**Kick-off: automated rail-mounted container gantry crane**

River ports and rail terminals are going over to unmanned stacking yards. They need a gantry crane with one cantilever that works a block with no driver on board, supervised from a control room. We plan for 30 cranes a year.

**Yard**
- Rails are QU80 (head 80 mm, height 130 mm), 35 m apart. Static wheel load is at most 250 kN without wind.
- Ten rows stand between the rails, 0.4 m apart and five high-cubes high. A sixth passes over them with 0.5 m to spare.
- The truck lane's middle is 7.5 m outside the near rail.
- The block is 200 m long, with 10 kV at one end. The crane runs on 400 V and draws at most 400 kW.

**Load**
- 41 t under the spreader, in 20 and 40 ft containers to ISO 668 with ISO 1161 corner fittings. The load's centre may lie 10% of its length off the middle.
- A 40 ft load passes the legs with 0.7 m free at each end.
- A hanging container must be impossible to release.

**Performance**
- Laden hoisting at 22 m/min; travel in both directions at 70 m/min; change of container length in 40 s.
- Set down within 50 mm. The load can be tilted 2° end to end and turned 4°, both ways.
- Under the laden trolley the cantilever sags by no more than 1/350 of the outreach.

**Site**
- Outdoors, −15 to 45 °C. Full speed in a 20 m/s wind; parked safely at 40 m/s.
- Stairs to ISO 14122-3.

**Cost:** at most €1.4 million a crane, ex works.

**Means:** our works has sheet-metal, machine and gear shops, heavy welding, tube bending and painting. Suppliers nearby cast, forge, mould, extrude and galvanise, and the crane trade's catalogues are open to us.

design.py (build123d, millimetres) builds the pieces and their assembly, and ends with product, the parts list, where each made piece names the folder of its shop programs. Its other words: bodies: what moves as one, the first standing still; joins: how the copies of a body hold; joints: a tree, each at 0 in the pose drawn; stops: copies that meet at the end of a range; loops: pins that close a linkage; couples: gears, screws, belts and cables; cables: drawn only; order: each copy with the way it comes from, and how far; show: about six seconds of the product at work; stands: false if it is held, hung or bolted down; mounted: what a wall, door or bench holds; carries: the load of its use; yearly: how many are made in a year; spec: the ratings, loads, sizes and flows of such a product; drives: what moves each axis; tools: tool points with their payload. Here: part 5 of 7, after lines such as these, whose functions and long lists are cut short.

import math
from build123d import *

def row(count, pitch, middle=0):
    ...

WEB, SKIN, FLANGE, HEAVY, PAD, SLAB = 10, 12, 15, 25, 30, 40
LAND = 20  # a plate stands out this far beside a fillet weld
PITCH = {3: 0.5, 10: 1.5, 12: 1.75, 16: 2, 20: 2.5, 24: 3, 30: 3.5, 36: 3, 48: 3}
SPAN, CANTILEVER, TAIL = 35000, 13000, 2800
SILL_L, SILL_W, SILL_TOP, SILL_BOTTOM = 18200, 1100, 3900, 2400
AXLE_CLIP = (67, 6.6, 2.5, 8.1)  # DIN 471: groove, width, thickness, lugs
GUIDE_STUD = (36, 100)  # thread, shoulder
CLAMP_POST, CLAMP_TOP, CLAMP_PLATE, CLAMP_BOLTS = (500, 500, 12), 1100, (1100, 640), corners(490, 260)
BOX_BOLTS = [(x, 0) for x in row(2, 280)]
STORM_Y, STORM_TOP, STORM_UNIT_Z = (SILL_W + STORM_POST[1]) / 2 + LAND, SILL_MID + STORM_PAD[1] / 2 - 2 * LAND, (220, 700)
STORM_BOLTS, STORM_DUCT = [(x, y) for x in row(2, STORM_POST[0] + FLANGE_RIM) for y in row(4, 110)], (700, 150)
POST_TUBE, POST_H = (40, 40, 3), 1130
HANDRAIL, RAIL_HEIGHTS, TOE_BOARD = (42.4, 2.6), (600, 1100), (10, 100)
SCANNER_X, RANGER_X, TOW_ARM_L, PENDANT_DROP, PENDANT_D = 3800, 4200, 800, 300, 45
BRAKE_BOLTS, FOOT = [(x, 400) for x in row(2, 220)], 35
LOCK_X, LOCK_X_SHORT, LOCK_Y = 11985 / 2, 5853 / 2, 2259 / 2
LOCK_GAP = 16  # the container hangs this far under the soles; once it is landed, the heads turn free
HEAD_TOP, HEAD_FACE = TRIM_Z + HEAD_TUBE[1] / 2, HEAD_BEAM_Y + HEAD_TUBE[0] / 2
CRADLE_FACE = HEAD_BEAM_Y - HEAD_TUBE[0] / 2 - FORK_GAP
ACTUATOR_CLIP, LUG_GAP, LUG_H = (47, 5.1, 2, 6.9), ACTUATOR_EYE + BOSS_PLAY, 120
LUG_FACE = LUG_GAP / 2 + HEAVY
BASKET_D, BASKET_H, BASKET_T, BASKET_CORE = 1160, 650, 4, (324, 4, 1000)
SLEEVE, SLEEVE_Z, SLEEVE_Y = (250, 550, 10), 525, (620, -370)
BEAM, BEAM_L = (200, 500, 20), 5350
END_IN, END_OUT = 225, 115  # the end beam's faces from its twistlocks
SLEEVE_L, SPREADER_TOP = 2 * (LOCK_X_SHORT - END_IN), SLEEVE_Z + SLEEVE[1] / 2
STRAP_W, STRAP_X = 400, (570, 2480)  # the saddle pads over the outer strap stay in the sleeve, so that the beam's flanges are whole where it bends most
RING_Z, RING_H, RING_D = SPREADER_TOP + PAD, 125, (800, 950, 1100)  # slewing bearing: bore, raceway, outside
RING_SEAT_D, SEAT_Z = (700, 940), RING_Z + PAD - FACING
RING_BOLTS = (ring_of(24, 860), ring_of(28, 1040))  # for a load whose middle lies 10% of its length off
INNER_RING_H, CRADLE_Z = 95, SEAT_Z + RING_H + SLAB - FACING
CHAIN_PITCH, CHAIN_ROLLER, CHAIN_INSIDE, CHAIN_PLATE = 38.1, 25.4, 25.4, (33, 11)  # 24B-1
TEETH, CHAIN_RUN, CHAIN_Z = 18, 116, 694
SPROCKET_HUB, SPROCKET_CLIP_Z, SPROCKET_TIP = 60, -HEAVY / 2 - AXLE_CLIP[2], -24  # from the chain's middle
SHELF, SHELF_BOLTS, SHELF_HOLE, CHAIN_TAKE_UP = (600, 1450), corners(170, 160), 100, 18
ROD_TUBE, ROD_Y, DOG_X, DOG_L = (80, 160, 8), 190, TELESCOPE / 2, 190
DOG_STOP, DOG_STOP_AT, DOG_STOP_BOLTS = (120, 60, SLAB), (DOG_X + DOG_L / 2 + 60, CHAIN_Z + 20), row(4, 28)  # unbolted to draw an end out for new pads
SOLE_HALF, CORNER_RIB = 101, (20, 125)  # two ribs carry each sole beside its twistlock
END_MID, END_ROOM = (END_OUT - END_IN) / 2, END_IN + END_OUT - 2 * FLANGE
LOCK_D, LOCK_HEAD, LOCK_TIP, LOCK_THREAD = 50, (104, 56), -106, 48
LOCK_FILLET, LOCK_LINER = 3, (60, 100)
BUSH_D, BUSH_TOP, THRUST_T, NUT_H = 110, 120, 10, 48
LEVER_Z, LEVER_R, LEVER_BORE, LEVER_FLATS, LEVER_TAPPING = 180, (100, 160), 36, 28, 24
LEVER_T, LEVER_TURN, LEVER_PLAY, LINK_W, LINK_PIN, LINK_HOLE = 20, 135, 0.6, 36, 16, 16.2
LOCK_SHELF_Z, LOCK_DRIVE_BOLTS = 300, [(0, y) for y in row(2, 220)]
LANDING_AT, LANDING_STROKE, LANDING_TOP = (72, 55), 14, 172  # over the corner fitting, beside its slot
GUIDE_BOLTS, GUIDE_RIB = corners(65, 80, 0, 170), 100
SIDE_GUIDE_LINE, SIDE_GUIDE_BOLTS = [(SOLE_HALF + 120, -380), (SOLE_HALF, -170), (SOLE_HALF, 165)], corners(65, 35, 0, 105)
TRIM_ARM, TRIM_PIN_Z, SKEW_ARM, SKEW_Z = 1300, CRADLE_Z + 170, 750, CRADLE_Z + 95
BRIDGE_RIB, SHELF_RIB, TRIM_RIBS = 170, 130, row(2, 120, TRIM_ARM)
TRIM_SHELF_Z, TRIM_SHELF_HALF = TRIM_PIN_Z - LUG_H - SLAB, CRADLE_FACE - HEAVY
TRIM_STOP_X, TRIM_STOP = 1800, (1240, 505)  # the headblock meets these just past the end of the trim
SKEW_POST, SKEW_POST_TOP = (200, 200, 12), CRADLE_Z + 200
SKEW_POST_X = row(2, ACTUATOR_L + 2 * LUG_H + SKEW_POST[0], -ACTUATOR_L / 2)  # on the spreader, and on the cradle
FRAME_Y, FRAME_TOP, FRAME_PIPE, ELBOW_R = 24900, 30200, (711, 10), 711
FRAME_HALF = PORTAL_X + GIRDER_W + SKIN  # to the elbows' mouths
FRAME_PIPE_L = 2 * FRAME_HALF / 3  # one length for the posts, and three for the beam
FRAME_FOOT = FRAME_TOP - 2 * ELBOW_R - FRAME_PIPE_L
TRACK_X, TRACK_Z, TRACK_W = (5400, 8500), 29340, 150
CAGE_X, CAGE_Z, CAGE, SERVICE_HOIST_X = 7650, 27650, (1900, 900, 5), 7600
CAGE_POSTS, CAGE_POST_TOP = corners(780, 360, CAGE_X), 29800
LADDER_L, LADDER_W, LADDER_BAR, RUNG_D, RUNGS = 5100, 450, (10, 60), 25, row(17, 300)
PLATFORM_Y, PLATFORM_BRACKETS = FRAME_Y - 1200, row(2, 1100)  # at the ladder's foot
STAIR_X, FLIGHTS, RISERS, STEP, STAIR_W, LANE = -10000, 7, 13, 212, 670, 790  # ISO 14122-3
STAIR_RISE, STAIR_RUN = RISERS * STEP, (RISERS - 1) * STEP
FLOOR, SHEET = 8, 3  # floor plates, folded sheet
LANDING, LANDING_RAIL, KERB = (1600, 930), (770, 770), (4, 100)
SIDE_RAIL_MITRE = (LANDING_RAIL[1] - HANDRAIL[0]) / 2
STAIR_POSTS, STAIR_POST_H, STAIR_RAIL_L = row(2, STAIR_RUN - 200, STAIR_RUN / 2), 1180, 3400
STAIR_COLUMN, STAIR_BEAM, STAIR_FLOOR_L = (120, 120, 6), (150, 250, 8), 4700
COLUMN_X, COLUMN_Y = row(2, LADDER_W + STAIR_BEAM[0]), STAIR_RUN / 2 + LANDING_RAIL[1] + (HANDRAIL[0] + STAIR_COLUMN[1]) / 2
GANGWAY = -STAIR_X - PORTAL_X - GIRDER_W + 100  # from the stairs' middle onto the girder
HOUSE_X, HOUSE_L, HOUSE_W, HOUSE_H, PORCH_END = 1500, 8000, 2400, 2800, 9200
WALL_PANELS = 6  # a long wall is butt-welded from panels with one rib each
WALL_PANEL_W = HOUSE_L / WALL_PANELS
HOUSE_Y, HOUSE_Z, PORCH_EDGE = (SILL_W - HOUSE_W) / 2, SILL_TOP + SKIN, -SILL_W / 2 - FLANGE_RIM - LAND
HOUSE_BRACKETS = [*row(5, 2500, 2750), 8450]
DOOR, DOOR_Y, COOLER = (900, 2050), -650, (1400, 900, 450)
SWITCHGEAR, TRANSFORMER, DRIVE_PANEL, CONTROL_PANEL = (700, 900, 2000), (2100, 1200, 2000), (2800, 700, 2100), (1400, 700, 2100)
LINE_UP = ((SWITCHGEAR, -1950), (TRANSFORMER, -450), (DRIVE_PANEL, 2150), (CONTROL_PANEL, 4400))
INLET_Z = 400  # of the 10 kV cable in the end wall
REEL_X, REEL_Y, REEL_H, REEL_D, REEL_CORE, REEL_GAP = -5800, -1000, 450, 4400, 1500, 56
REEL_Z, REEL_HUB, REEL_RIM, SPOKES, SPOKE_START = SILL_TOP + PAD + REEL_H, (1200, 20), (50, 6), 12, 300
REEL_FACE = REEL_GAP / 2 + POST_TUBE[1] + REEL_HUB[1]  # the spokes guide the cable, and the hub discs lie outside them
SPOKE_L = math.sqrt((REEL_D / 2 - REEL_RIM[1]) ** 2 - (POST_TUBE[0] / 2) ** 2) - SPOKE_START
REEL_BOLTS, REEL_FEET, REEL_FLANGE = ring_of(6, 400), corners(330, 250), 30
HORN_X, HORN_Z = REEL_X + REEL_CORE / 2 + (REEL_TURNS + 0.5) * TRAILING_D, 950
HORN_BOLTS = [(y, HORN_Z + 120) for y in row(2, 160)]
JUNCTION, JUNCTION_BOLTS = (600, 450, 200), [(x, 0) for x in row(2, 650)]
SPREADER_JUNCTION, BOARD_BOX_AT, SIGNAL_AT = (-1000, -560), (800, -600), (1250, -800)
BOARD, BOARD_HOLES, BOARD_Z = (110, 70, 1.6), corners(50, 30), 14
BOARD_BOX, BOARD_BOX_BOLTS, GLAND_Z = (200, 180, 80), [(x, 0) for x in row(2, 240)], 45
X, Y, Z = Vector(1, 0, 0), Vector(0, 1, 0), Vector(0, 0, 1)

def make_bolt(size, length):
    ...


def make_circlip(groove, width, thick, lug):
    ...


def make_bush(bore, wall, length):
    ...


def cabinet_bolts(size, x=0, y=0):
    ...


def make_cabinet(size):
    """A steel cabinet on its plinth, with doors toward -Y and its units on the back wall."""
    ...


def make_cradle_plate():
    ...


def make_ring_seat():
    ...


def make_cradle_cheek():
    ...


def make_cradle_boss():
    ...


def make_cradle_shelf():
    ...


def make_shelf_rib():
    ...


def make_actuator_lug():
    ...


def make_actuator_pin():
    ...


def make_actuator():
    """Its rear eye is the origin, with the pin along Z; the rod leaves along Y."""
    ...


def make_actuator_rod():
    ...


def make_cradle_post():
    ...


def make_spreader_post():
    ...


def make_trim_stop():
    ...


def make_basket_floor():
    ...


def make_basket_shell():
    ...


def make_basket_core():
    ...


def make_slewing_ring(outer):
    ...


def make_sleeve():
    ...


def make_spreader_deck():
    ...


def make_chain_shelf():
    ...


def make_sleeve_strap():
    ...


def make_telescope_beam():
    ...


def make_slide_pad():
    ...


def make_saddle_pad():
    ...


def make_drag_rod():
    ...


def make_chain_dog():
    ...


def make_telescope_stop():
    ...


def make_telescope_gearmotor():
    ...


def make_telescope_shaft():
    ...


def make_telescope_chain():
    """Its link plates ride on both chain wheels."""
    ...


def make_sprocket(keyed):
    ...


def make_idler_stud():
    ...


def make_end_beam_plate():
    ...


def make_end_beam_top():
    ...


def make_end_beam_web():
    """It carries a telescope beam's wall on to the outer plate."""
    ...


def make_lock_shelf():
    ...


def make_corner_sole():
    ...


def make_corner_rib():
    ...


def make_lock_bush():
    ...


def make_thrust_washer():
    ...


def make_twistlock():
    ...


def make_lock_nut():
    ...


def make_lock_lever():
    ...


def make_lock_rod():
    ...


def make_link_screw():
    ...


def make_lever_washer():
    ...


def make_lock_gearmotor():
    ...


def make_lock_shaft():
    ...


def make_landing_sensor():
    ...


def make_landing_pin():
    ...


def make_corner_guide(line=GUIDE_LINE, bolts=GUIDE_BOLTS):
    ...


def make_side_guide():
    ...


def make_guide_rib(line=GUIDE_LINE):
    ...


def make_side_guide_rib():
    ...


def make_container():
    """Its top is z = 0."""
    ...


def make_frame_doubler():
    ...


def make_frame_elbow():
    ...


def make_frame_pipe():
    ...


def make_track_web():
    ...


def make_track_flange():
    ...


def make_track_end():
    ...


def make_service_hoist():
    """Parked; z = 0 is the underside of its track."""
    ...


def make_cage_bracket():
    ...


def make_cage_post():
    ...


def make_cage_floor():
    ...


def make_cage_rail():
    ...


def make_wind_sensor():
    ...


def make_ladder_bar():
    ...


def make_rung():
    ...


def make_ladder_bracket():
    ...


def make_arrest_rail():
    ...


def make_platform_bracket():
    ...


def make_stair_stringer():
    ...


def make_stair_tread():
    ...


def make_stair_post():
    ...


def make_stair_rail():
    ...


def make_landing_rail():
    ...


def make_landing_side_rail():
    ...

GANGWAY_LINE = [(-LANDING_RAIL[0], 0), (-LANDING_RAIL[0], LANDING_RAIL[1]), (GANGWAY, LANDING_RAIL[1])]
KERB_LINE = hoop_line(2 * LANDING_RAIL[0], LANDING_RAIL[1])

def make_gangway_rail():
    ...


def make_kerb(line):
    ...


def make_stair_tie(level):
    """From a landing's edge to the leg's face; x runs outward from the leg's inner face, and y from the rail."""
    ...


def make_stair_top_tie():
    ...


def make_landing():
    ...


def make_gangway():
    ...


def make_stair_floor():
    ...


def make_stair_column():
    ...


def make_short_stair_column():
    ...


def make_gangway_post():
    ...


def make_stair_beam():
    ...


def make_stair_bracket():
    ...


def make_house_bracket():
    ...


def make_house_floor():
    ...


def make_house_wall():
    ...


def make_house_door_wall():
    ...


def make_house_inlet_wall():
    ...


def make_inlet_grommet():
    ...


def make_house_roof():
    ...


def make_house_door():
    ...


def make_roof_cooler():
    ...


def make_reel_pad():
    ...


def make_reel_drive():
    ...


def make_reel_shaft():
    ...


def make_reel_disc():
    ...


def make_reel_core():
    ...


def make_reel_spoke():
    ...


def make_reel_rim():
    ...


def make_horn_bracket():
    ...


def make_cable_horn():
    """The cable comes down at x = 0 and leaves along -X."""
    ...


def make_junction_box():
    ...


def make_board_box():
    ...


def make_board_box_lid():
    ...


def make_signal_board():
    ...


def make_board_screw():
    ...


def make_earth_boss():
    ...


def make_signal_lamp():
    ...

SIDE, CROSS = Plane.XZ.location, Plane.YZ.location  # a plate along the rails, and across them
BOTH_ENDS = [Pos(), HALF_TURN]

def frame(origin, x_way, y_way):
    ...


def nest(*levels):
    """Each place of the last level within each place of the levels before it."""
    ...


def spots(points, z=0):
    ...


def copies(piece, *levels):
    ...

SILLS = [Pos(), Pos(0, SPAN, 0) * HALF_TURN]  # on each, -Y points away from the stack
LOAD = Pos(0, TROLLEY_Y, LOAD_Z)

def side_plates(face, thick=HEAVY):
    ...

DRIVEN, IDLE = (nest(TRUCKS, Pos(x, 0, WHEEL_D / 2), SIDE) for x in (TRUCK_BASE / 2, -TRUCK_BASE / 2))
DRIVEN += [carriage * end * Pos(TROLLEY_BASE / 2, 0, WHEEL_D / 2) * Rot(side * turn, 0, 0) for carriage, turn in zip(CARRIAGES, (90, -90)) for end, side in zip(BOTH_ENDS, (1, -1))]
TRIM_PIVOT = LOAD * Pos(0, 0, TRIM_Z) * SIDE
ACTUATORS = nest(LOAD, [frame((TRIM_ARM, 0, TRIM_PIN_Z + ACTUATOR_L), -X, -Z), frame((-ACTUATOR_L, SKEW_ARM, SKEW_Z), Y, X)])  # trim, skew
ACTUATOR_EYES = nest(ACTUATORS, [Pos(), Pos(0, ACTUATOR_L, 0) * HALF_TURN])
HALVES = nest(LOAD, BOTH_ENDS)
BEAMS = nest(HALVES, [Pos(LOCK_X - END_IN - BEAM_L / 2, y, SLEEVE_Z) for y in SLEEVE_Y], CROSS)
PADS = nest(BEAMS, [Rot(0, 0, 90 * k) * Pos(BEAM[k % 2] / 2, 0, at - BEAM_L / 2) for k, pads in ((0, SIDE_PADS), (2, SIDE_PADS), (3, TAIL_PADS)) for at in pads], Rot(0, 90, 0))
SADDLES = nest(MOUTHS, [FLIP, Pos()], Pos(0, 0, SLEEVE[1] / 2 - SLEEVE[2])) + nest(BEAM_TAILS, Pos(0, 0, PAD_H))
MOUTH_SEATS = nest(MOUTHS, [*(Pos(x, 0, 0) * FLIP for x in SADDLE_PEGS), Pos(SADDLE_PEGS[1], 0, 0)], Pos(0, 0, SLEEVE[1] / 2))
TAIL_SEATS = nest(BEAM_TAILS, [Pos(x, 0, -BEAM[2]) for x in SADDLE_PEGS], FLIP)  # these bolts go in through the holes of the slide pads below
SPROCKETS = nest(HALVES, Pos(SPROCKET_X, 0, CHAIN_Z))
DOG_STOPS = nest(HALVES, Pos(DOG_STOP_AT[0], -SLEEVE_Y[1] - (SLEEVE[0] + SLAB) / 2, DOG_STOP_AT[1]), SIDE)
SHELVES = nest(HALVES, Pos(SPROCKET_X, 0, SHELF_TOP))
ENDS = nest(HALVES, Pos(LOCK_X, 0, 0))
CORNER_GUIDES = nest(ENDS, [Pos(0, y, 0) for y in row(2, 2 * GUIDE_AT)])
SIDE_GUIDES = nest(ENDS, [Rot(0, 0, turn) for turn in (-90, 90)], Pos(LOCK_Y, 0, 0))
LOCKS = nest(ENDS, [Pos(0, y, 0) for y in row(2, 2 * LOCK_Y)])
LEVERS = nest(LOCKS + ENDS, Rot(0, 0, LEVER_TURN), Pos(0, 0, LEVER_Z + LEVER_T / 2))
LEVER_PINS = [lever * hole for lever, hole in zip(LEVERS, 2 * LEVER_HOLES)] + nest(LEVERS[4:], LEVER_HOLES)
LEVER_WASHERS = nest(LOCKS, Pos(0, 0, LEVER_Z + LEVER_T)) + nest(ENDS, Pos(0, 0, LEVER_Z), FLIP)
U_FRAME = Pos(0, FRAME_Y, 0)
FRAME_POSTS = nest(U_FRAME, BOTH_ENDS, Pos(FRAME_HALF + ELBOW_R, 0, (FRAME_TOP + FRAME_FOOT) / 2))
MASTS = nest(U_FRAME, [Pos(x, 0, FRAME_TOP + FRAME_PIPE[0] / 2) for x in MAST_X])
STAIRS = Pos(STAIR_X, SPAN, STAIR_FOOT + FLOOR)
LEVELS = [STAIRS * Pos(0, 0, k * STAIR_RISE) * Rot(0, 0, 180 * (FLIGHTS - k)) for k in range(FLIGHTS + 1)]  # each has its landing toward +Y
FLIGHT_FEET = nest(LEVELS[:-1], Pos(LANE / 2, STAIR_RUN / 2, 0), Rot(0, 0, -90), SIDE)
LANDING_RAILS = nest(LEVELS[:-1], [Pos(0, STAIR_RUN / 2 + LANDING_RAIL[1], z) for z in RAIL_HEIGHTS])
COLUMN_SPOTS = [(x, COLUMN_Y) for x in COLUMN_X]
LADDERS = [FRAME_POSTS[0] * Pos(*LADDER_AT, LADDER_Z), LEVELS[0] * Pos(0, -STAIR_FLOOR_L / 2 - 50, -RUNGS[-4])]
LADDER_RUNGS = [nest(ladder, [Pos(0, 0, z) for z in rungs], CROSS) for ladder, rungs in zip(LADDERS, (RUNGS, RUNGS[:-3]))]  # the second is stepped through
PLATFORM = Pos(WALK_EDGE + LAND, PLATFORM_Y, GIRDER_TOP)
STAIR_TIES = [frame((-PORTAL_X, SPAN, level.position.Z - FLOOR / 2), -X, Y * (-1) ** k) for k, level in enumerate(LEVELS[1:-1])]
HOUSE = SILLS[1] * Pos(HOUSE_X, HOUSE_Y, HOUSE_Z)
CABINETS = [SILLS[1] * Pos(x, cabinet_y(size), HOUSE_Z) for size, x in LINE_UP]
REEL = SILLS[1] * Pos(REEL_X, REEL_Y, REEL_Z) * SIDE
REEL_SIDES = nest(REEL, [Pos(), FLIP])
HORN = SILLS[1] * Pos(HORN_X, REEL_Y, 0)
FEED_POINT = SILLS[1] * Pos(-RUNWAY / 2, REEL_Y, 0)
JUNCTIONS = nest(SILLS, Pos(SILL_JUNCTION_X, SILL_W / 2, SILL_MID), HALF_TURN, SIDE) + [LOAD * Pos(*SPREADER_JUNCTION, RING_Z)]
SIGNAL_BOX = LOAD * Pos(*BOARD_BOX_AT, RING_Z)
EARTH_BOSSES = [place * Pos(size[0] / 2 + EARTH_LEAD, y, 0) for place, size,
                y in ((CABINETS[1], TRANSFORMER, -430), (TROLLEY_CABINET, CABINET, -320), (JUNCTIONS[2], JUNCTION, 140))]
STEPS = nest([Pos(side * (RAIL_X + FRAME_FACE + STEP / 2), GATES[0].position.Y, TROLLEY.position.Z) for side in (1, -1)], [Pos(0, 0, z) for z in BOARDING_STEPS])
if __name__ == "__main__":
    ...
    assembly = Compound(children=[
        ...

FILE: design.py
        LOAD * Pos(0, 0, HEAD_TOP + BASKET_T / 2) * make_basket_floor(),  # Basket floor-1
        LOAD * Pos(0, 0, HEAD_TOP + BASKET_T + BASKET_H / 2) * make_basket_shell(),  # Basket shell-1
        LOAD * Pos(0, 0, HEAD_TOP + BASKET_T + BASKET_CORE[2] / 2) * make_basket_core(),  # Basket core-1
        LOAD * Pos(0, 0, CRADLE_Z - SLAB / 2) * make_cradle_plate(),  # Cradle plate-1
        *copies(make_cradle_cheek(), LOAD, side_plates(CRADLE_FACE)),  # Cradle cheek
        TRIM_PIVOT * make_cradle_boss(),  # Cradle boss-1
        LOAD * Pos(TRIM_ARM, 0, TRIM_SHELF_Z + SLAB / 2) * make_cradle_shelf(),  # Cradle shelf-1
        *copies(make_shelf_rib(), LOAD, [Pos(x, 0, TRIM_SHELF_Z) for x in TRIM_RIBS], CROSS),  # Shelf rib
        LOAD * Pos(SKEW_POST_X[1], SKEW_ARM, (SKEW_POST_TOP + CRADLE_Z) / 2) * make_cradle_post(),  # Cradle post-1
        LOAD * Pos(SKEW_POST_X[0], SKEW_ARM, (SKEW_POST_TOP + RING_Z) / 2) * make_spreader_post(),  # Spreader post-1
        *copies(make_actuator_lug(), ACTUATOR_EYES, [Pos(0, 0, z) for z in row(2, LUG_GAP + HEAVY)]),  # Actuator lug
        *copies(make_actuator_pin(), ACTUATOR_EYES),  # Actuator pin
        *copies(make_circlip(*ACTUATOR_CLIP), ACTUATOR_EYES, Pos(0, 0, LUG_FACE + 0.2)),  # Pin circlip
        *copies(make_actuator(), ACTUATORS),  # Screw actuator
        *copies(make_actuator_rod(), ACTUATORS),  # Screw actuator rod
        LOAD * Pos(0, 0, SEAT_Z) * make_slewing_ring(True),  # Slewing bearing outer ring-1
        LOAD * Pos(0, 0, SEAT_Z) * make_slewing_ring(False),  # Slewing bearing inner ring-1
        *copies(make_bolt(24, 80), LOAD, spots(RING_BOLTS[1], CRADLE_Z)),  # Outer ring bolt
        *copies(make_bolt(24, 120), LOAD, spots(RING_BOLTS[0], SEAT_Z + INNER_RING_H)),  # Inner ring bolt
        *copies(make_sleeve(), HALVES, [Pos(0, y, SLEEVE_Z) for y in SLEEVE_Y], CROSS),  # Sleeve
        LOAD * Pos(0, 0, RING_Z - PAD / 2) * make_spreader_deck(),  # Spreader deck-1
        LOAD * Pos(0, 0, RING_Z + PAD / 2) * make_ring_seat(),  # Ring seat-1
        *copies(make_trim_stop(), HALVES, Pos(TRIM_STOP_X, 0, SPREADER_TOP), CROSS),  # Trim stop
        *copies(make_chain_shelf(), SHELVES, Pos(0, 0, -HEAVY / 2)),  # Chain shelf
        *copies(make_sleeve_strap(), HALVES, [Pos(x, 0, SLEEVE_Z - (SLEEVE[1] + SLAB) / 2) for x in STRAP_X]),  # Sleeve strap

        *copies(make_telescope_stop(), DOG_STOPS),  # Telescope stop
        *copies(make_bolt(10, 50), DOG_STOPS, [Pos(x, 0, SLAB / 2) for x in DOG_STOP_BOLTS]),  # Telescope stop bolt
        *copies(make_telescope_beam(), BEAMS),  # Telescope beam
        *copies(make_slide_pad(), PADS),  # Slide pad
        *copies(make_saddle_pad(), SADDLES),  # Saddle pad
        *copies(make_bolt(16, 20), MOUTH_SEATS),  # Pad bolt
        *copies(make_bolt(16, 30), TAIL_SEATS),  # Tail pad bolt
        *copies(make_drag_rod(), HALVES, Pos((LOCK_X - END_IN + DOG_X - DOG_L / 2) / 2, ROD_Y, CHAIN_Z - (HEAVY + ROD_TUBE[1]) / 2), CROSS),  # Drag rod
        *copies(make_chain_dog(), HALVES, Pos(DOG_X, 0, CHAIN_Z)),  # Chain dog
        SHELVES[0] * make_telescope_gearmotor(),  # Telescope gearmotor-1
        SHELVES[0] * make_telescope_shaft(),  # Telescope gearmotor shaft-1
        *copies(make_bolt(16, 45), SHELVES[0], spots(SHELF_BOLTS, LAND)),  # Gearmotor bolt
        SPROCKETS[0] * make_sprocket(True),  # Drive sprocket-1
        SPROCKETS[1] * make_sprocket(False),  # Idler sprocket-1
        *copies(make_circlip(*AXLE_CLIP), SPROCKETS, Pos(0, 0, SPROCKET_CLIP_Z)),  # Axle circlip
        LOAD * Pos(0, 0, CHAIN_Z + (HEAVY - CHAIN_INSIDE) / 2) * make_telescope_chain(),  # Telescope chain-1
        SPROCKETS[1] * make_idler_stud(),  # Idler stud-1
        *copies(make_end_beam_plate(), ENDS, [Pos(x, 0, 0) for x in row(2, END_ROOM + FLANGE, END_MID)], CROSS),  # End beam plate
        *copies(make_end_beam_top(), ENDS, Pos(0, 0, SPREADER_TOP - LAND)),  # End beam top
        *copies(make_end_beam_web(), ENDS, [Pos(0, y, 0) for y in SLEEVE_Y], side_plates(BEAM[0] / 2, FLANGE)),  # End beam web
        *copies(make_lock_shelf(), ENDS, Pos(0, 0, LOCK_SHELF_Z + FLANGE / 2)),  # Lock shelf
        *copies(make_corner_sole(), LOCKS, Pos(0, 0, SLAB / 2)),  # Corner sole
        *copies(make_corner_rib(), LOCKS, side_plates(SOLE_HALF, CORNER_RIB[0])),  # Corner rib
        *copies(make_lock_bush(), LOCKS),  # Lock bush
        *copies(make_bush(LOCK_D, (LOCK_LINER[0] - LOCK_D) / 2, LOCK_LINER[1]), LOCKS, Pos(0, 0, BUSH_TOP - 0.5 - LOCK_LINER[1] / 2)),  # Lock liner
        *copies(make_thrust_washer(), LOCKS, Pos(0, 0, BUSH_TOP)),  # Thrust washer
        *copies(make_twistlock(), LOCKS),  # Twistlock
        *copies(make_lock_nut(), LOCKS, Pos(0, 0, BUSH_TOP + THRUST_T)),  # Twistlock nut
        *copies(make_lock_lever(), LEVERS),  # Lock lever
        *copies(make_lever_washer(), LEVER_WASHERS),  # Lever washer
        *copies(make_bolt(12, 25), LEVER_WASHERS, Pos(0, 0, 4)),  # Lock bolt
        *copies(make_bolt(12, 25), ENDS, spots(LOCK_DRIVE_BOLTS, LOCK_SHELF_Z + FLANGE + WEB)),  # Lock bolt
        *copies(make_link_screw(), LEVER_PINS),  # Link screw
        *copies(make_lock_rod(), [Pos((lock.position + crank.position) / 2) for lock, crank in zip(LEVER_PINS, LEVER_PINS[4:])], Pos(0, 0, 8)),  # Lock rod
        *copies(make_lock_gearmotor(), ENDS),  # Twistlock gearmotor
        *copies(make_lock_shaft(), ENDS),  # Twistlock gearmotor shaft
        *copies(make_landing_sensor(), LOCKS, Pos(*LANDING_AT, 0)),  # Landing sensor
        *copies(make_landing_pin(), LOCKS, Pos(*LANDING_AT, 0)),  # Landing pin
        *copies(make_corner_guide(), CORNER_GUIDES, SIDE),  # Corner guide
        *copies(make_guide_rib(), CORNER_GUIDES, SIDE),  # Guide rib
        *copies(make_bolt(16, 35), CORNER_GUIDES, Pos(END_OUT + LEVER_T, 0, 0), CROSS, spots(GUIDE_BOLTS)),  # Guide bolt
        *copies(make_side_guide(), SIDE_GUIDES, SIDE),  # Side guide
        *copies(make_side_guide_rib(), SIDE_GUIDES, SIDE),  # Side guide rib
        *copies(make_bolt(16, 35), SIDE_GUIDES, Pos(SOLE_HALF + LEVER_T, 0, 0), CROSS, spots(SIDE_GUIDE_BOLTS)),  # Guide bolt
        LOAD * Pos(0, 0, -LOCK_GAP) * make_container(),  # Container-1
        *copies(make_frame_doubler(), U_FRAME, BOTH_ENDS, Pos(FRAME_HALF - SKIN / 2, 0, FRAME_FOOT), CROSS),  # Frame doubler
        *copies(make_frame_elbow(), FRAME_POSTS, [Rot(turn, 0, 0) for turn in (-90, 90)], Pos(-ELBOW_R, FRAME_PIPE_L / 2, 0)),  # Frame elbow
        *copies(make_frame_pipe(), FRAME_POSTS + nest(U_FRAME, [Pos(x, 0, FRAME_TOP) for x in row(3, FRAME_PIPE_L)], CROSS)),  # Frame pipe
        U_FRAME * SIDE * make_track_web(),  # Track web-1
        U_FRAME * Pos(0, 0, TRACK_Z + FLANGE / 2) * make_track_flange(),  # Track flange-1
        *copies(make_track_end(), U_FRAME, [Pos(TRACK_X[0] - WEB / 2, 0, 0), Pos(TRACK_X[1] + WEB / 2, 0, 0)], CROSS),  # Track end
        U_FRAME * Pos(SERVICE_HOIST_X, 0, TRACK_Z) * make_service_hoist(),  # Service hoist-1
        *copies(make_cage_bracket(), U_FRAME, [Pos(x + (POST_TUBE[0] + FLANGE) / 2, 0, CAGE_POST_TOP) for x, _ in CAGE_POSTS[:2]], BOTH_ENDS, CROSS),  # Cage bracket
        *copies(make_cage_post(), U_FRAME, spots(CAGE_POSTS, (CAGE_POST_TOP + CAGE_Z) / 2)),  # Cage post
        U_FRAME * Pos(CAGE_X, 0, CAGE_Z) * CROSS * make_cage_floor(),  # Cage floor-1
        *copies(make_cage_rail(), U_FRAME, [Pos(CAGE_X, 0, CAGE_Z + z) for z in RAIL_HEIGHTS]),  # Cage rail
        *copies(make_wind_sensor(), MASTS),  # Wind sensor
        *copies(make_ladder_bar(), LADDERS, [Pos(x, 0, 0) for x in row(2, LADDER_W - LADDER_BAR[0])]),  # Ladder bar
        *copies(make_rung(), sum(LADDER_RUNGS, [])),  # Rung
        LADDERS[0] * make_arrest_rail(),  # Fall-arrest rail-1
        *copies(make_ladder_bracket(), FRAME_POSTS[0], [Pos(0, 0, z) for z in row(2, 4200, -300)]),  # Ladder bracket
        *copies(make_platform_bracket(), PLATFORM, [Pos(-LAND, y, -FLOOR) for y in PLATFORM_BRACKETS], SIDE),  # Platform bracket
        *copies(make_stair_bracket(), Pos(0, SPAN, 0), side_plates(SILL_W / 2 + FLANGE, FLANGE)),  # Stair bracket
        *copies(make_stair_beam(), STAIRS, [Pos(x, 0, -FLOOR - STAIR_BEAM[1] / 2) for x in COLUMN_X], SIDE),  # Stair beam
        STAIRS * Pos(0, 0, -FLOOR / 2) * make_stair_floor(),  # Stair floor-1
        *copies(make_stair_column(), LEVELS[:-2], spots(COLUMN_SPOTS, STAIR_RISE - FLOOR / 2)),  # Stair column
        *copies(make_short_stair_column(), LEVELS[1], spots(COLUMN_SPOTS, -(STAIR_RISE + FLOOR) / 2)),  # Short stair column
        *copies(make_stair_stringer(), FLIGHT_FEET, [Pos(0, 0, z) for z in row(2, STAIR_W + FLOOR)]),  # Stair stringer
        *copies(make_stair_tread(), FLIGHT_FEET, [Pos((k - 0.5) * STEP, k * STEP - FLOOR / 2, 0) for k in range(1, RISERS)], SIDE),  # Stair tread
        *copies(make_stair_tread(), STEPS),  # Stair tread
        *copies(make_stair_post(), FLIGHT_FEET, [Pos(x, x + STAIR_POST_H / 2, z) for z in row(2, STAIR_W + 2 * FLOOR + POST_TUBE[0]) for x in STAIR_POSTS], SIDE),  # Stair post
        *copies(make_stair_rail(), FLIGHT_FEET, [Pos(STAIR_RUN / 2, STAIR_RUN / 2 + up + 30, z) for z in row(2, STAIR_W + 2 * FLOOR - HANDRAIL[0]) for up in RAIL_HEIGHTS], Rot(0, 0, 45), CROSS),  # Stair rail
        *copies(make_landing(), [*nest(LEVELS[1:-1], Pos(0, STAIR_RUN / 2, 0)), PLATFORM * Rot(0, 0, -90)], Pos(0, 0, -FLOOR / 2)),  # Landing
        *copies(make_kerb(KERB_LINE), LEVELS[:-1], Pos(0, STAIR_RUN / 2, KERB[1] / 2)),  # Landing kerb
        STAIR_TIES[0] * make_stair_tie(1),  # Stair tie A-1
        STAIR_TIES[1] * make_stair_tie(2),  # Stair tie B-1
        STAIR_TIES[2] * make_stair_tie(3),  # Stair tie C-1
        STAIR_TIES[3] * make_stair_tie(4),  # Stair tie D-1
        STAIR_TIES[4] * make_stair_tie(5),  # Stair tie E-1
        STAIR_TIES[5] * make_stair_top_tie(),  # Stair top tie-1
        *copies(make_landing_rail(), LANDING_RAILS, CROSS),  # Landing rail
        *copies(make_landing_side_rail(), LANDING_RAILS, [frame((side * LANDING_RAIL[0], -SIDE_RAIL_MITRE, 0), X * side, -Z * side) for side in (1, -1)]),  # Landing side rail
        LEVELS[-1] * Pos(0, STAIR_RUN / 2, -FLOOR / 2) * make_gangway(),  # Gangway-1
        *copies(make_gangway_post(), [LEVELS[-1], LEVELS[-2]], spots(COLUMN_SPOTS, RAIL_HEIGHTS[1] / 2 + 25)),  # Gangway post
        LEVELS[-1] * Pos(GANGWAY - 70, COLUMN_Y, RAIL_HEIGHTS[1] / 2 + 25) * make_gangway_post(),  # Gangway post-5
        LEVELS[-1] * Pos(0, STAIR_RUN / 2, KERB[1] / 2) * make_kerb(GANGWAY_LINE),  # Gangway kerb-1
        *copies(make_gangway_rail(), LEVELS[-1], [Pos(0, STAIR_RUN / 2, z) for z in RAIL_HEIGHTS]),  # Gangway rail
        *copies(make_house_bracket(), SILLS[1], [Pos(x, -SILL_W / 2, SILL_TOP) for x in HOUSE_BRACKETS], CROSS),  # House bracket
        SILLS[1] * Pos(0, 0, HOUSE_Z - SKIN / 2) * make_house_floor(),  # House floor-1
        *copies(make_house_wall(), HOUSE, BOTH_ENDS, [Pos(x, -HOUSE_W / 2, HOUSE_H / 2) for x in row(WALL_PANELS, WALL_PANEL_W)]),  # House wall
        HOUSE * Pos(HOUSE_L / 2 + SHEET, 0, 0) * CROSS * make_house_door_wall(),  # House door wall-1
        HOUSE * Pos(-HOUSE_L / 2 - SHEET, 0, 0) * CROSS * make_house_inlet_wall(),  # House inlet wall-1
        HOUSE * Pos(-HOUSE_L / 2 - SHEET, -HOUSE_Y, INLET_Z) * CROSS * make_inlet_grommet(),  # Inlet grommet-1
        HOUSE * Pos(0, 0, HOUSE_H) * CROSS * make_house_roof(),  # House roof-1
        HOUSE * Pos(HOUSE_L / 2 + 2 * SHEET, DOOR_Y, DOOR[1] / 2 + 100) * CROSS * make_house_door(),  # House door-1
        HOUSE * Pos(0, 0, HOUSE_H + 2 * SHEET) * make_roof_cooler(),  # Roof cooler-1
        CABINETS[0] * make_cabinet(SWITCHGEAR),  # Switchgear-1
        CABINETS[1] * make_cabinet(TRANSFORMER),  # Transformer-1
        CABINETS[2] * make_cabinet(DRIVE_PANEL),  # Drive cabinet-1
        CABINETS[3] * make_cabinet(CONTROL_PANEL),  # Control cabinet-1
        *copies(make_bolt(10, 20), [place * spot for place, (size, _) in zip(CABINETS, LINE_UP) for spot in spots(cabinet_bolts(size), WEB)]),  # Cabinet bolt
        SILLS[1] * Pos(REEL_X, -200, SILL_TOP + PAD / 2) * make_reel_pad(),  # Reel pad-1
        REEL * make_reel_drive(),  # Reel drive-1
        REEL * make_reel_shaft(),  # Reel shaft-1
        *copies(make_bolt(24, 60), SILLS[1], Pos(REEL_X, -200, 0), spots(REEL_FEET, SILL_TOP + PAD + FOOT)),  # Reel drive bolt
        *copies(make_reel_disc(), REEL_SIDES, Pos(0, 0, REEL_FACE - REEL_HUB[1] / 2)),  # Reel disc
        REEL * Rot(0, 0, 45) * make_reel_core(),  # Reel core-1
        *copies(make_reel_spoke(), REEL_SIDES, [Rot(0, 0, k * 360 / SPOKES) for k in range(SPOKES)], Pos(SPOKE_START + SPOKE_L / 2, 0, (REEL_GAP + POST_TUBE[1]) / 2), CROSS),  # Reel spoke
        *copies(make_reel_rim(), REEL_SIDES, Pos(0, 0, (REEL_GAP + REEL_RIM[0]) / 2)),  # Reel rim
        *copies(make_bolt(16, 50), REEL_SIDES[1], spots(REEL_BOLTS, REEL_FACE + REEL_FLANGE)),  # Reel bolt
        SILLS[1] * Pos(HORN_X + 90 + HEAVY / 2, 0, 0) * CROSS * make_horn_bracket(),  # Horn bracket-1
        HORN * make_cable_horn(),  # Cable horn-1
        *copies(make_bolt(16, 50), HORN, Pos(90 + HEAVY, 0, 0), CROSS, spots(HORN_BOLTS)),  # Horn bolt
        *copies(make_junction_box(), JUNCTIONS + [FEED_POINT]),  # Junction box
        *copies(make_bolt(10, 20), nest(JUNCTIONS, spots(JUNCTION_BOLTS, WEB)) + nest(SIGNAL_BOX, spots(BOARD_BOX_BOLTS, WEB))),  # Cabinet bolt
        SIGNAL_BOX * make_board_box(),  # Board box-1
        SIGNAL_BOX * make_board_box_lid(),  # Board box lid-1
        SIGNAL_BOX * Pos(0, 0, BOARD_Z) * make_signal_board(),  # Signal board-1
        *copies(make_board_screw(), SIGNAL_BOX, spots(BOARD_HOLES, BOARD_Z + BOARD[2])),  # Board screw
        LOAD * Pos(*SIGNAL_AT, RING_Z) * make_signal_lamp(),  # Signal lamp-1
        *copies(make_earth_boss(), EARTH_BOSSES),  # Earth boss
    ])


# ---- The product
S355, S235, CRMO = "structural steel S355", "mild steel S235", "alloy steel 42CrMo4"
# Weldments over 6 m don't go into the booth, and are painted in the yard
RED, YELLOW, GREY, DARK, WHITE = "#cc1236 paint", "#e0a820 paint", "light grey paint", "dark grey paint", "white paint"
bodies, joins, joints, couples, loops, stops, drives, order, cables, mounted, tools = {"ground": []}, [], [], [], [], [], [], [], [], [], []


def made(material, finish, *names):
    return {name: {"folder": name.lower().replace(" ", "_"), "material": material, "finish": finish} for name in names}


def bought(what, finish, kilograms, *threads, material="steel"):
    return {"bought": what, "material": material, "finish": finish, "grams": round(kilograms * 1000), "threads": list(threads)}


def thread(size, start, end, male=False):
    return {"male": male, "d": size, "pitch": PITCH[size], "from": start, "to": end}


def each(name, unit=0, count=1):
    """The copies of a piece in one unit, where every unit has count of them."""
    return [f"{name}-{unit * count + k + 1}" for k in range(count)]


def put(body, names, way=None, travel=200, weld=(), **words):
    """A step of the assembly: these copies of that body come from that way, and are welded to those."""
    bodies.setdefault(body, []).extend(names)
    joins.extend([name, other, "weld"] for name in names for other in weld)  # MAG: butt welds at splices, fillets elsewhere
    return {"put": names, **({"from": list(way), "travel": travel} if way else {}), **words}


def together(*steps):
    """The fixed and the moving part of a bought unit go in as one."""
    return {**steps[-1], "put": [name for step in steps for name in step["put"]]}


def pair(names, others, how):
    joins.extend([name, other, how] for name, other in zip(names, others))


def aside(name, *steps):
    order.append({"group": name, "steps": list(steps)})


def lift_in(name, way=None, travel=500):
    return {"put": ["@" + name], **({"from": list(way), "travel": travel} if way else {})}


def along(place, way):
    """A unit's own direction, in the crane's frame."""
    return Vector(*(round(v, 6) for v in (place * Pos(way)).position - place.position))


def joint(name, kind, on, place, axis=Z, moves=None, **words):
    joints.append({"name": name, "type": kind, "on": on, "moves": moves or name, "at": list(place.position), "axis": list(along(place, axis)), **words})


pieces = {
    "Ground rail": bought("crane rail QU80, welded to length", "steel", 3150),
    **made(S355, RED, "Stop base", "Stop face", "Stop gusset", "Frame end", "Truck side", "Truck cover", "Truck boss", "Truck spacer", "Rocker side", "Rocker cover",
           "Rocker boss"),
    **made(S355, RED, "Equalizer side", "Equalizer long cover", "Equalizer short cover", "Equalizer boss", "Bearing housing", "Keeper", "Guide bracket", "Buffer pad"),
    **made(CRMO, "blackened steel", "Wheel", "Driven axle", "Idle axle"),
    **made(CRMO, "chrome", "Truck pin", "Equalizer pin", "Corner pin", "Trim pin"),
    **made(S235, YELLOW, "Drive guard"),
    "Wheel bearing inner ring": bought(WHEEL_BEARING := "sealed spherical roller bearing BS2-2220-2RS, 100 x 180 x 55", "ground steel", 3.3),
    "Wheel bearing outer ring": bought(WHEEL_BEARING, "ground steel", 2.2),
    "Axle seal": bought("rotary shaft seal 80 x 100 x 10, type A, NBR", "black rubber", 0.05, material="rubber NBR"),
    "Sealing cap": bought("end cover seal 100 x 10, NBR", "black rubber", 0.07, material="rubber NBR"),
    "Axle key": bought("parallel key DIN6885 A 20 x 12 x 200, steel C45", "bright steel", 0.37),
    "Axle circlip": bought("retaining ring for a 70 mm shaft, 2.5 thick", "blackened spring steel", 0.03, material="spring steel"),
    "Travel gearmotor": bought(TRAVEL_DRIVE := "helical-bevel geared motor KA97, 3860 N m at the output, 18.5 kW, 400 V, 1470 rpm, 34.23:1, with 150 N m spring brake and absolute encoder", RED, 290),
    "Travel gearmotor shaft": bought(TRAVEL_DRIVE, "steel", 45),
    "Buffer": bought("polyurethane crane buffer 250 x 250 with M24 stud", "black rubber", 9, thread(24, (0, 0, 0), (0, 0, -HEAVY), True), material="polyurethane"),
    "Hydraulic buffer": bought("gas-hydraulic crane buffer 140 kJ, stroke 400, rear flange", DARK, 105),
    "Pivot bush": bought("maintenance-free bronze-backed PTFE bush 120 x 125 x 100, ISO 3547", "bronze", 0.8, material="bronze"),
    "Corner bush": bought("maintenance-free bronze-backed PTFE bush 130 x 135 x 100, ISO 3547", "bronze", 0.87, material="bronze"),
    "Buffer bolt": {"bought": "ISO4017 M24x50"},
    "Guide roller": bought("stud-type track roller 120 with M36 x 3 stud, thread lock", "steel", 8.5, thread(GUIDE_STUD[0], (0, 0, 0), (0, 0, SLAB), True)),
    "Housing bolt": {"bought": "ISO4017 M16x45"},
    "Keeper bolt": {"bought": "ISO4017 M16x35"},
    "Torque arm bolt": {"bought": "ISO4017 M24x180"},
    **made(S355, RED, "Sill bottom", "Near sill top", "Far sill top", "Sill web", "Sill outer web", "Sill diaphragm", "Corner diaphragm", "Sill end", "Sill cheek", "Sill pad"),
    **made(S355, RED, "Clamp post", "Clamp flange", "Clamp gusset", "Hanger", "Hanger foot", "Storm pad", "Storm post", "Storm post cap", "Storm flange", "Storm socket"),
    **made(S235, WHITE, "Rating board"),
    "Rail clamp": bought("spring-applied storm rail clamp 200 kN, thruster 400 V 0.55 kW", RED, 620,
                         *(thread(24, (x, y, CLAMP_TOP), (x, y, CLAMP_TOP - 40)) for x, y in CLAMP_BOLTS)),
    "Storm pin actuator": bought(STOWAGE := "electric stowage pin 130 for 600 kN, stroke 150, with 2 kN screw actuator 400 V 0.25 kW, brake and end switches", RED, 260,
                                 *(thread(24, (x, y, STORM_UNIT_Z[1]), (x, y, STORM_UNIT_Z[1] - SLAB)) for x, y in STORM_BOLTS)),
    "Storm pin": bought(STOWAGE, "chrome", 47),
    "Storm pin bolt": {"bought": "ISO4017 M24x70"},
    "Manhole hatch": bought("watertight hinged manhole hatch 600 in a weld-on frame", RED, 42),
    "Transponder reader": bought("ground transponder reader with travel limit switches, 24 V 20 W", GREY, 32, *(thread(10, (x, y, 0), (x, y, -22)) for x, y in BOX_BOLTS)),
    "Ground station": bought("local maintenance station with remote I/O, 24 V 30 W", GREY, 28, *(thread(10, (x, y, 0), (x, y, -22)) for x, y in BOX_BOLTS)),
    "Emergency stop button": bought("emergency stop station, 60 mm head, 2 NC, M16 stud", "yellow plastic", 0.5, STUD := thread(16, (0, 0, 0), (0, 0, -WEB), True)),
    "Floodlight": bought("LED floodlight 230 V 150 W, M16 stud", WHITE, 6, STUD),
    "Laser scanner": bought("outdoor laser scanner 24 V 22 W, M16 stud", GREY, 3.7, STUD),
    "Travel alarm": bought("105 dB sounder with flashing LED beacon, 24 V 10 W, IP66, M16 stud", "#c0281e plastic", 1, STUD),
    "Rail clamp bolt": {"bought": "ISO4017 M24x60"},
    "Hanger bolt": {"bought": "ISO4017 M10x25"},
    **made(S355, RED, "Near leg inner skin", "Near leg outer skin", "Near leg front", "Near leg back", "Far leg inner skin", "Far leg outer skin", "Far leg face"),
    **made(S355, RED, *(f"{leg} leg diaphragm {level}" for leg in ("Near", "Far") for level in "ABCD")),
    **made(S355, RED, "Leg foot flange", "Near head flange", "Far head flange", "Near girder pad", "Far girder pad"),
    **made(S355, RED, "Girder tip bottom", "Girder leg bottom", "Girder bottom", "Girder tip web", "Girder web", "Girder top", "Girder middle top", "Girder tail top"),
    **made(S355, RED, "Girder diaphragm", "Girder stiffener", "Girder tip plate", "Girder tail plate"),
    **made(S355, RED, "Tie bottom", "Tie top", "Tie web", "Tie diaphragm", "Tie flange", "Tie pad"),
    **made(S235, YELLOW, "Toe board", "Railing post", "Handrail", "Hoop foot", "End hoop", "End hoop board", "Button post"),
    **made(S235, YELLOW, "Wide hoop", "Wide hoop board", "Narrow hoop", "Narrow hoop board"),
    **made(S235, RED, "Cable trough"),
    "Tube plug": bought("ribbed end stopper for 42.4 x 2.6 tube", "black rubber", 0.013, material="rubber EPDM"),
    "Loop cable transit": bought("round cable transit seal 260, for cables of 50, 50, 45, 28 and 14", "black rubber", 3.9, material="rubber EPDM"),
    "Frame cable transit": bought("round cable transit seal 260, for cables of 14, 10 and 10", "black rubber", 4.4, material="rubber EPDM"),
    "Trolley rail": bought("rail P43 with weld-on clips, welded to length", "steel", 2560),
    "Safety gate": bought("self-closing safety gate 600 with weld-on spring hinges", YELLOW, 8),
    "Leg ladder": bought("fixed steel ladder 3 m with weld-on brackets, ISO 14122-4", RED, 38),
    "Limit magnet": bought("switching magnet on a weld-on holder", YELLOW, 2.5),
    "Leg bolt": bought("hexagon bolt M30 x 75, grade 10.9, thread lock", "zinc steel", 0.62, thread(30, (0, 0, 0), (0, 0, -75), True)),
    "Tie bolt": {"bought": "ISO4017 M24x50"},
    **made(S355, RED, "Carriage side", "Carriage cheek", "Carriage top", "Carriage bottom", "Cross girder bottom", "Cross girder web", "Cross girder top",
           "Cross girder diaphragm"),
    **made(S355, RED, "Bearer", "Bearer packing", "Machinery bed", "Trolley deck", "Motor stool", "Brake stool", "Tail stool", "Anchor lug", "Tow arm"),
    **made(S355, "black paint", "Drum barrel", "Drum drive disc", "Drum tail disc", "Drum inner disc", "Drum stub shaft"),
    **made(S235, GREY, "Brake hood", "Hood end", "Drum guard"),
    "Grooved shell": bought("split drum shell with a right-hand helical groove for 28 mm rope, and rope clamp", "steel", 135),
    "Left-hand shell": bought("split drum shell with a left-hand helical groove for 28 mm rope, and rope clamp", "steel", 135),
    "Shim": bought("laminated peel-off shim 80 x 80 x 5 for M24", "stainless steel", 0.23, material="stainless steel 304"),
    "Anchor circlip": bought("retaining ring for a 60 mm shaft, 2 thick", "blackened spring steel", 0.013, material="spring steel"),
    "Load pin": bought(ANCHOR := "rope anchor: wedge socket for 28 mm rope on a 60 mm load pin, 150 kN, 24 V", "stainless steel", 4.5),
    "Wedge socket": bought(ANCHOR, "zinc steel", 14),
    "Hoist reducer housing": bought(REDUCER := "three-stage helical gearbox 56:1, 240 kN m, double input and output", GREY, 1900, material="cast iron"),
    "Hoist reducer cover": bought(REDUCER, GREY, 900, material="cast iron"),
    "Reducer input shaft": bought(REDUCER, "steel", 130),
    "Reducer second shaft": bought(REDUCER, "steel", 280),
    "Reducer third shaft": bought(REDUCER, "steel", 650),
    "Reducer output shaft": bought(REDUCER, "steel", 1850),
    "Drum coupling": bought("barrel drum coupling, 120 kN m, bore 220", DARK, 230),
    "Plummer block": bought(PLUMMER := "plummer block with sealed spherical roller bearing 23224, 120 x 215 x 76", DARK, 62,
                            *(thread(10, (78, y, 0), (56, y, 0)) for y in row(2, 260)), material="cast iron"),
    "Plummer bearing": bought(PLUMMER, "ground steel", 16),
    "Drum encoder": bought("absolute encoder with rotary limit switch and overspeed switch, 24 V", "yellow paint", 7),
    "Hoist motor": bought(HOIST_MOTOR := "crane induction motor 355, 132 kW, 400 V, 743 rpm, 1700 N m, with separate fan and encoder", GREY, 1250, material="cast iron"),
    "Hoist motor rotor": bought(HOIST_MOTOR, "steel", 650),
    "Brake disc coupling": bought("flexible coupling with brake disc 630 x 30, bores 100", "steel", 165),
    "Hoist brake": bought("spring-applied thruster disc brake 2500 N m, 400 V 450 W", DARK, 150),
    "Trolley cabinet": bought("trolley cabinet: terminals, 400 V 32 A incoming breaker, two safety contactors, brake and reversing contactors, 24 V 20 A supply, safety remote I/O and vision computer", GREY, 380),
    "Pendant socket": bought("56-pole spreader cable socket with keyed plug and cable grip, M24 stud", DARK, 11, thread(24, (0, 0, PENDANT_DROP), (0, 0, PENDANT_DROP + 22), True)),
    "Camera": bought("outdoor camera 24 V 12 W, M16 stud", WHITE, 4, STUD),
    "Distance meter": bought("laser distance sensor 50 m, 24 V 5 W, M16 stud", GREY, 1.2, STUD),
    "Trolley limit switch": bought("two-channel magnetic limit switch 24 V on a weld-on bracket", YELLOW, 5),
    "Hood bolt": {"bought": "ISO4017 M10x20"},
    "Reducer bolt": {"bought": "ISO4017 M24x90"},
    "Drum bolt": {"bought": "ISO4017 M24x70"},
    "Foot bolt": {"bought": "ISO4017 M24x65"},
    "Encoder bolt": {"bought": "ISO4017 M10x25"},
    "Cabinet bolt": {"bought": "ISO4017 M10x20"},
    **made(S355, "#9c1230 paint", "Headblock beam", "Sheave cheek", "Cheek spacer", "Trim bridge", "Bridge rib", "Basket floor", "Basket shell", "Basket core", "Rope guard"),
    **made(S355, YELLOW, "Cradle plate", "Cradle cheek", "Cradle boss", "Cradle shelf", "Shelf rib", "Cradle post", "Spreader post", "Actuator lug", "Sleeve",
           "Spreader deck", "Ring seat", "Trim stop", "Chain shelf", "Sleeve strap"),
    **made(S355, YELLOW, "Telescope stop", "Telescope beam", "Drag rod", "Chain dog", "Idler stud", "End beam plate", "End beam top", "End beam web"),
    **made(S355, YELLOW, "Lock shelf", "Corner sole", "Corner rib", "Lock bush", "Lock lever", "Lock rod", "Corner guide", "Guide rib", "Side guide", "Side guide rib"),
    **made(CRMO, "blackened steel", "Sheave pin", "Sheave spacer", "Actuator pin", "Twistlock"),
    **made("acetal (POM)", "black plastic", "Slide pad", "Saddle pad"),
    **made("phosphor bronze", "bronze", "Thrust washer"),
    "Sheave": bought("hot-rolled rope sheave 720 for 28 mm rope", "black paint", 76),
    "Sheave bearing inner ring": bought(SHEAVE_ROLLERS := "sealed cylindrical roller bearing SL04 5024, 120 x 180 x 80", "ground steel", 4.2),
    "Sheave bearing outer ring": bought(SHEAVE_ROLLERS, "ground steel", 2.8),
    "Snap ring": bought("retaining snap ring WRE180, 176 x 188 x 4", "blackened spring steel", 0.1, material="spring steel"),
    "Lock liner": bought("self-lubricating bronze bush 50 x 60 x 100, ISO 4379", "bronze", 0.75, material="bronze"),
    "Screw actuator": bought(ACTUATOR := "self-locking electric screw actuator 400 kN, stroke 160, 400 V 5.5 kW, with brake and encoder", DARK, 195),
    "Screw actuator rod": bought(ACTUATOR, "chrome", 33),
    "Slewing bearing outer ring": bought(SLEWING := "four-point slewing bearing 800 x 1100 x 125", "steel", 195,
                                         *(thread(24, (x, y, RING_H), (x, y, RING_H - 45)) for x, y in RING_BOLTS[1])),
    "Slewing bearing inner ring": bought(SLEWING, "steel", 145),
    "Telescope gearmotor": bought(TELESCOPE_DRIVE := "helical-bevel geared motor, 4000 N m at the output, 4 kW, 400 V, 1430 rpm, 160:1, with 40 N m spring brake and encoder", DARK, 165),
    "Telescope gearmotor shaft": bought(TELESCOPE_DRIVE, "steel", 26),
    "Drive sprocket": bought("chain wheel 24B-1, 18 teeth, bore 70 with keyway", "steel", 9),
    "Idler sprocket": bought("idler chain wheel 24B-1, 18 teeth, bushed bore 70", "steel", 9),
    "Telescope chain": bought("roller chain 24B-1, in two lengths with connecting links", "blackened steel", 66),
    "Twistlock nut": bought("prevailing-torque nut M48 x 3, 48 high, class 10", "zinc steel", 1, thread(LOCK_THREAD, (0, 0, 0), (0, 0, NUT_H))),
    "Twistlock gearmotor": bought(LOCK_DRIVE := "helical geared motor, 330 N m at the output, 0.37 kW, 400 V, 1380 rpm, 138:1, with 5 N m spring brake, encoder and end switches", DARK, 22),
    "Twistlock gearmotor shaft": bought(LOCK_DRIVE, "steel", 3.5, thread(12, (0, 0, LEVER_Z + 0.5), (0, 0, LEVER_Z + 24.5))),
    "Landing sensor": bought(LANDING_UNIT := "sprung landing pin with blocking collar and inductive switch, stroke 14, 24 V, M24", "stainless steel", 0.9,
                             thread(24, (0, 0, 5), (0, 0, SLAB), True)),
    "Landing pin": bought(LANDING_UNIT, "stainless steel", 0.7),
    "Link screw": bought("shoulder screw 16 x 16, M12, ISO 7379, thread lock", "blackened steel", 0.07, thread(12, (0, 0, 0), (0, 0, -18), True)),
    "Pin circlip": bought("retaining ring for a 50 mm shaft, 2 thick", "blackened spring steel", 0.01, material="spring steel"),
    "Lever washer": bought("washer ISO 7094 13.5 x 44 x 4", "zinc steel", 0.04),
    "Container": {**bought("40 ft high-cube container, ISO 668", "#c9a50a paint", 3900), "prop": True},
    "Outer ring bolt": {"bought": "ISO4017 M24x80"},
    "Inner ring bolt": {"bought": "ISO4017 M24x120"},
    "Gearmotor bolt": {"bought": "ISO4017 M16x45"},
    "Telescope stop bolt": {"bought": "ISO4017 M10x50"},
    "Guide bolt": {"bought": "ISO4017 M16x35"},
    "Pad bolt": {"bought": "ISO4017 M16x20"},
    "Tail pad bolt": {"bought": "ISO4017 M16x30"},
    "Lock bolt": {"bought": "ISO4017 M12x25"},
    **made(S355, RED, "Frame doubler", "Frame pipe", "Track web", "Track flange", "Track end", "Cage bracket", "Ladder bracket", "Stair bracket", "Stair beam",
           "Stair column", "Short stair column", "Platform bracket", "Stair top tie", *(f"Stair tie {level}" for level in "ABCDE")),
    **made(S235, GREY, "Cage post", "Cage floor", "Cage rail", "Stair floor", "Stair tread", "Landing", "Gangway"),
    **made(S235, RED, "Stair stringer"),
    **made(S235, YELLOW, "Ladder bar", "Rung", "Stair post", "Stair rail", "Landing rail", "Landing side rail", "Gangway post", "Gangway rail", "Landing kerb", "Gangway kerb"),
    "Fall-arrest rail": bought("rigid steel fall-arrest rail 5.1 m with weld-on rung saddles, EN 353-1", YELLOW, 21),
    "Frame elbow": bought("butt-weld elbow DN700, 711 x 10, short radius", RED, 193),
    "Service hoist": bought("electric chain hoist 3 t with trolley and parking clamp, 400 V 3 kW", DARK, 190),
    "Wind sensor": bought("ultrasonic anemometer 24 V on a weld-on mast with lightning rod", GREY, 8),
    **made(S355, RED, "House bracket", "House floor", "Reel pad", "Horn bracket"),
    **made(S235, WHITE, "House wall", "House door wall", "House inlet wall", "House roof"),
    **made(S235, YELLOW, "Reel disc", "Reel core", "Reel spoke", "Reel rim"),
    **made("FR4", "green plastic", "Signal board"),
    "Inlet grommet": bought("cable grommet 50 for a 60 hole", "black rubber", 0.02, material="rubber EPDM"),
    "House door": bought("steel door 900 x 2050 in a weld-in frame", GREY, 65),
    "Roof cooler": bought("rooftop air conditioner 400 V 5 kW on a weld-on curb", GREY, 160),
    "Switchgear": bought("10 kV switchgear: breaker, earthing switch and fibre splice box", GREY, 450),
    "Transformer": bought("dry transformer 500 kVA, 10 kV to 400 V, in its enclosure", GREY, 2100),
    "Drive cabinet": bought("drive cabinet 400 V: main breaker, active front end 720 A, inverters with safe torque off", GREY, 1700),
    "Control cabinet": bought("control cabinet: PLC, safety PLC, brake contactors, fuses, 24 V 40 A supply, emergency stop", GREY, 450),
    "Reel drive": bought(REEL_DRIVE := "geared torque motor, 3700 N m at the output, 7.5 kW, 400 V, 1450 rpm, 80:1, with 60 N m spring brake, encoder and 10 kV slip rings", GREY, 480),
    "Reel shaft": bought(REEL_DRIVE, "steel", 260),
    "Cable horn": bought("roller guide for a 50 mm reeling cable", "zinc steel", 55, *(thread(16, (90, y, z), (60, y, z)) for y, z in HORN_BOLTS)),
    "Junction box": bought("stainless junction box 600 x 450 x 200 with terminals, IP66", "stainless steel", 22, material="stainless steel 304"),
    "Board box": bought(ENCLOSURE := "die-cast enclosure 200 x 180 x 86 with lid and grommets, IP66", GREY, 1.1,
                        *(thread(3, (x, y, BOARD_Z), (x, y, BOARD_Z - 9)) for x, y in BOARD_HOLES), material="aluminium A380"),
    "Board box lid": bought(ENCLOSURE, GREY, 0.6, material="aluminium A380"),

    "Signal lamp": bought("LED signal tower with three lamps, 24 V 5 W each, M16 stud", "clear", 1.5, STUD),
    "Earth boss": bought("weld-on earthing boss with clamped cable lug", "zinc steel", 0.25),
    "Board screw": {"bought": "ISO4762 M3x8"},
    "Reel drive bolt": {"bought": "ISO4017 M24x60"},
    "Reel bolt": {"bought": "ISO4017 M16x50"},
    "Horn bolt": {"bought": "ISO4017 M16x50"},
}


def wheel_set(n, body, rail):
    """Wheel set n is pressed together on the bench, and comes up into the open seats of a truck or carriage."""
    place, driven, wheel = (DRIVEN + IDLE)[n], n < len(DRIVEN), f"wheel {n + 1}"
    out = along(place, Z)
    axle = each("Driven axle", n) if driven else each("Idle axle", n - len(DRIVEN))
    inner, outer, housings = (each(name, n, 2) for name in ("Wheel bearing inner ring", "Wheel bearing outer ring", "Bearing housing"))
    seals = (each("Axle seal", n) if driven else each("Sealing cap", n + len(IDLE))) + each("Sealing cap", n)
    aside(wheel, put(wheel, each("Wheel", n)), put(wheel, axle, -out, 800),
          *(together(put(wheel, [inner[k]]), put(body, [outer[k]], way, 500)) for k, way in enumerate((out, -out))))
    steps = [lift_in(wheel, -Z, 600)]
    for k, way in enumerate((out, -out)):
        steps += [put(body, [housings[k]], way, 500), put(body, each("Housing bolt", 2 * n + k, 4), way, 60), put(body, [seals[k]], way, 450)]
    pair(each("Wheel", n) + inner + seals, 3 * axle + housings, "press")
    if driven:
        steps += [put(wheel, each("Axle key", n), along(place, Y), 20),
                  together(put(body, each("Travel gearmotor", n)), put(wheel, each("Travel gearmotor shaft", n), out, 320)),
                  put(wheel, each("Axle circlip", n), out, 20), put(body, each("Torque arm bolt", n), out, 200)]
        pair(each("Axle key", n), axle, "press")
        pair(each("Axle circlip", n), axle, "snap")
    joint(wheel, "hinge", body, place)
    couples.append({"follows": wheel, "drive": body, "between": rail + each("Wheel", n), "friction": True})
    return steps


def bushed(body, name, n, pin):
    """Two bushes go into a welded boss, one from each end."""
    return [put(body, each(name, 2 * n + k), along(pin, way), 120) for k, way in enumerate((Z, -Z))]


def bolted(body, names, places, draw):
    """Bolts round a leg, a coupling or a motor: each quarter comes from its own side, and then along its holes."""
    middle, quarters = sum((place.position for place in places), Vector()) / len(places), {}
    for name, place in zip(names, places):
        quarters.setdefault(tuple(200 * ((v > 1) - (v < -1)) for v in place.position - middle), []).append(name)
    return [put(body, quarter, path=[list(along(places[0], Z) * draw), list(side)]) for side, quarter in quarters.items()]


def hoop(body, name, n, place, floor):
    """A hoop gets its two boards on the bench, and is welded to its floor round its legs and along its toe board."""
    boards = each(f"{name} board", n, 2)
    aside(f"{name.lower()} {n + 1}", put(body, each(name, n)), put(body, boards, along(place, Y), 50, weld=each(name, n)))
    pair(boards, floor, "weld")
    return lift_in(f"{name.lower()} {n + 1}", Z, 100)
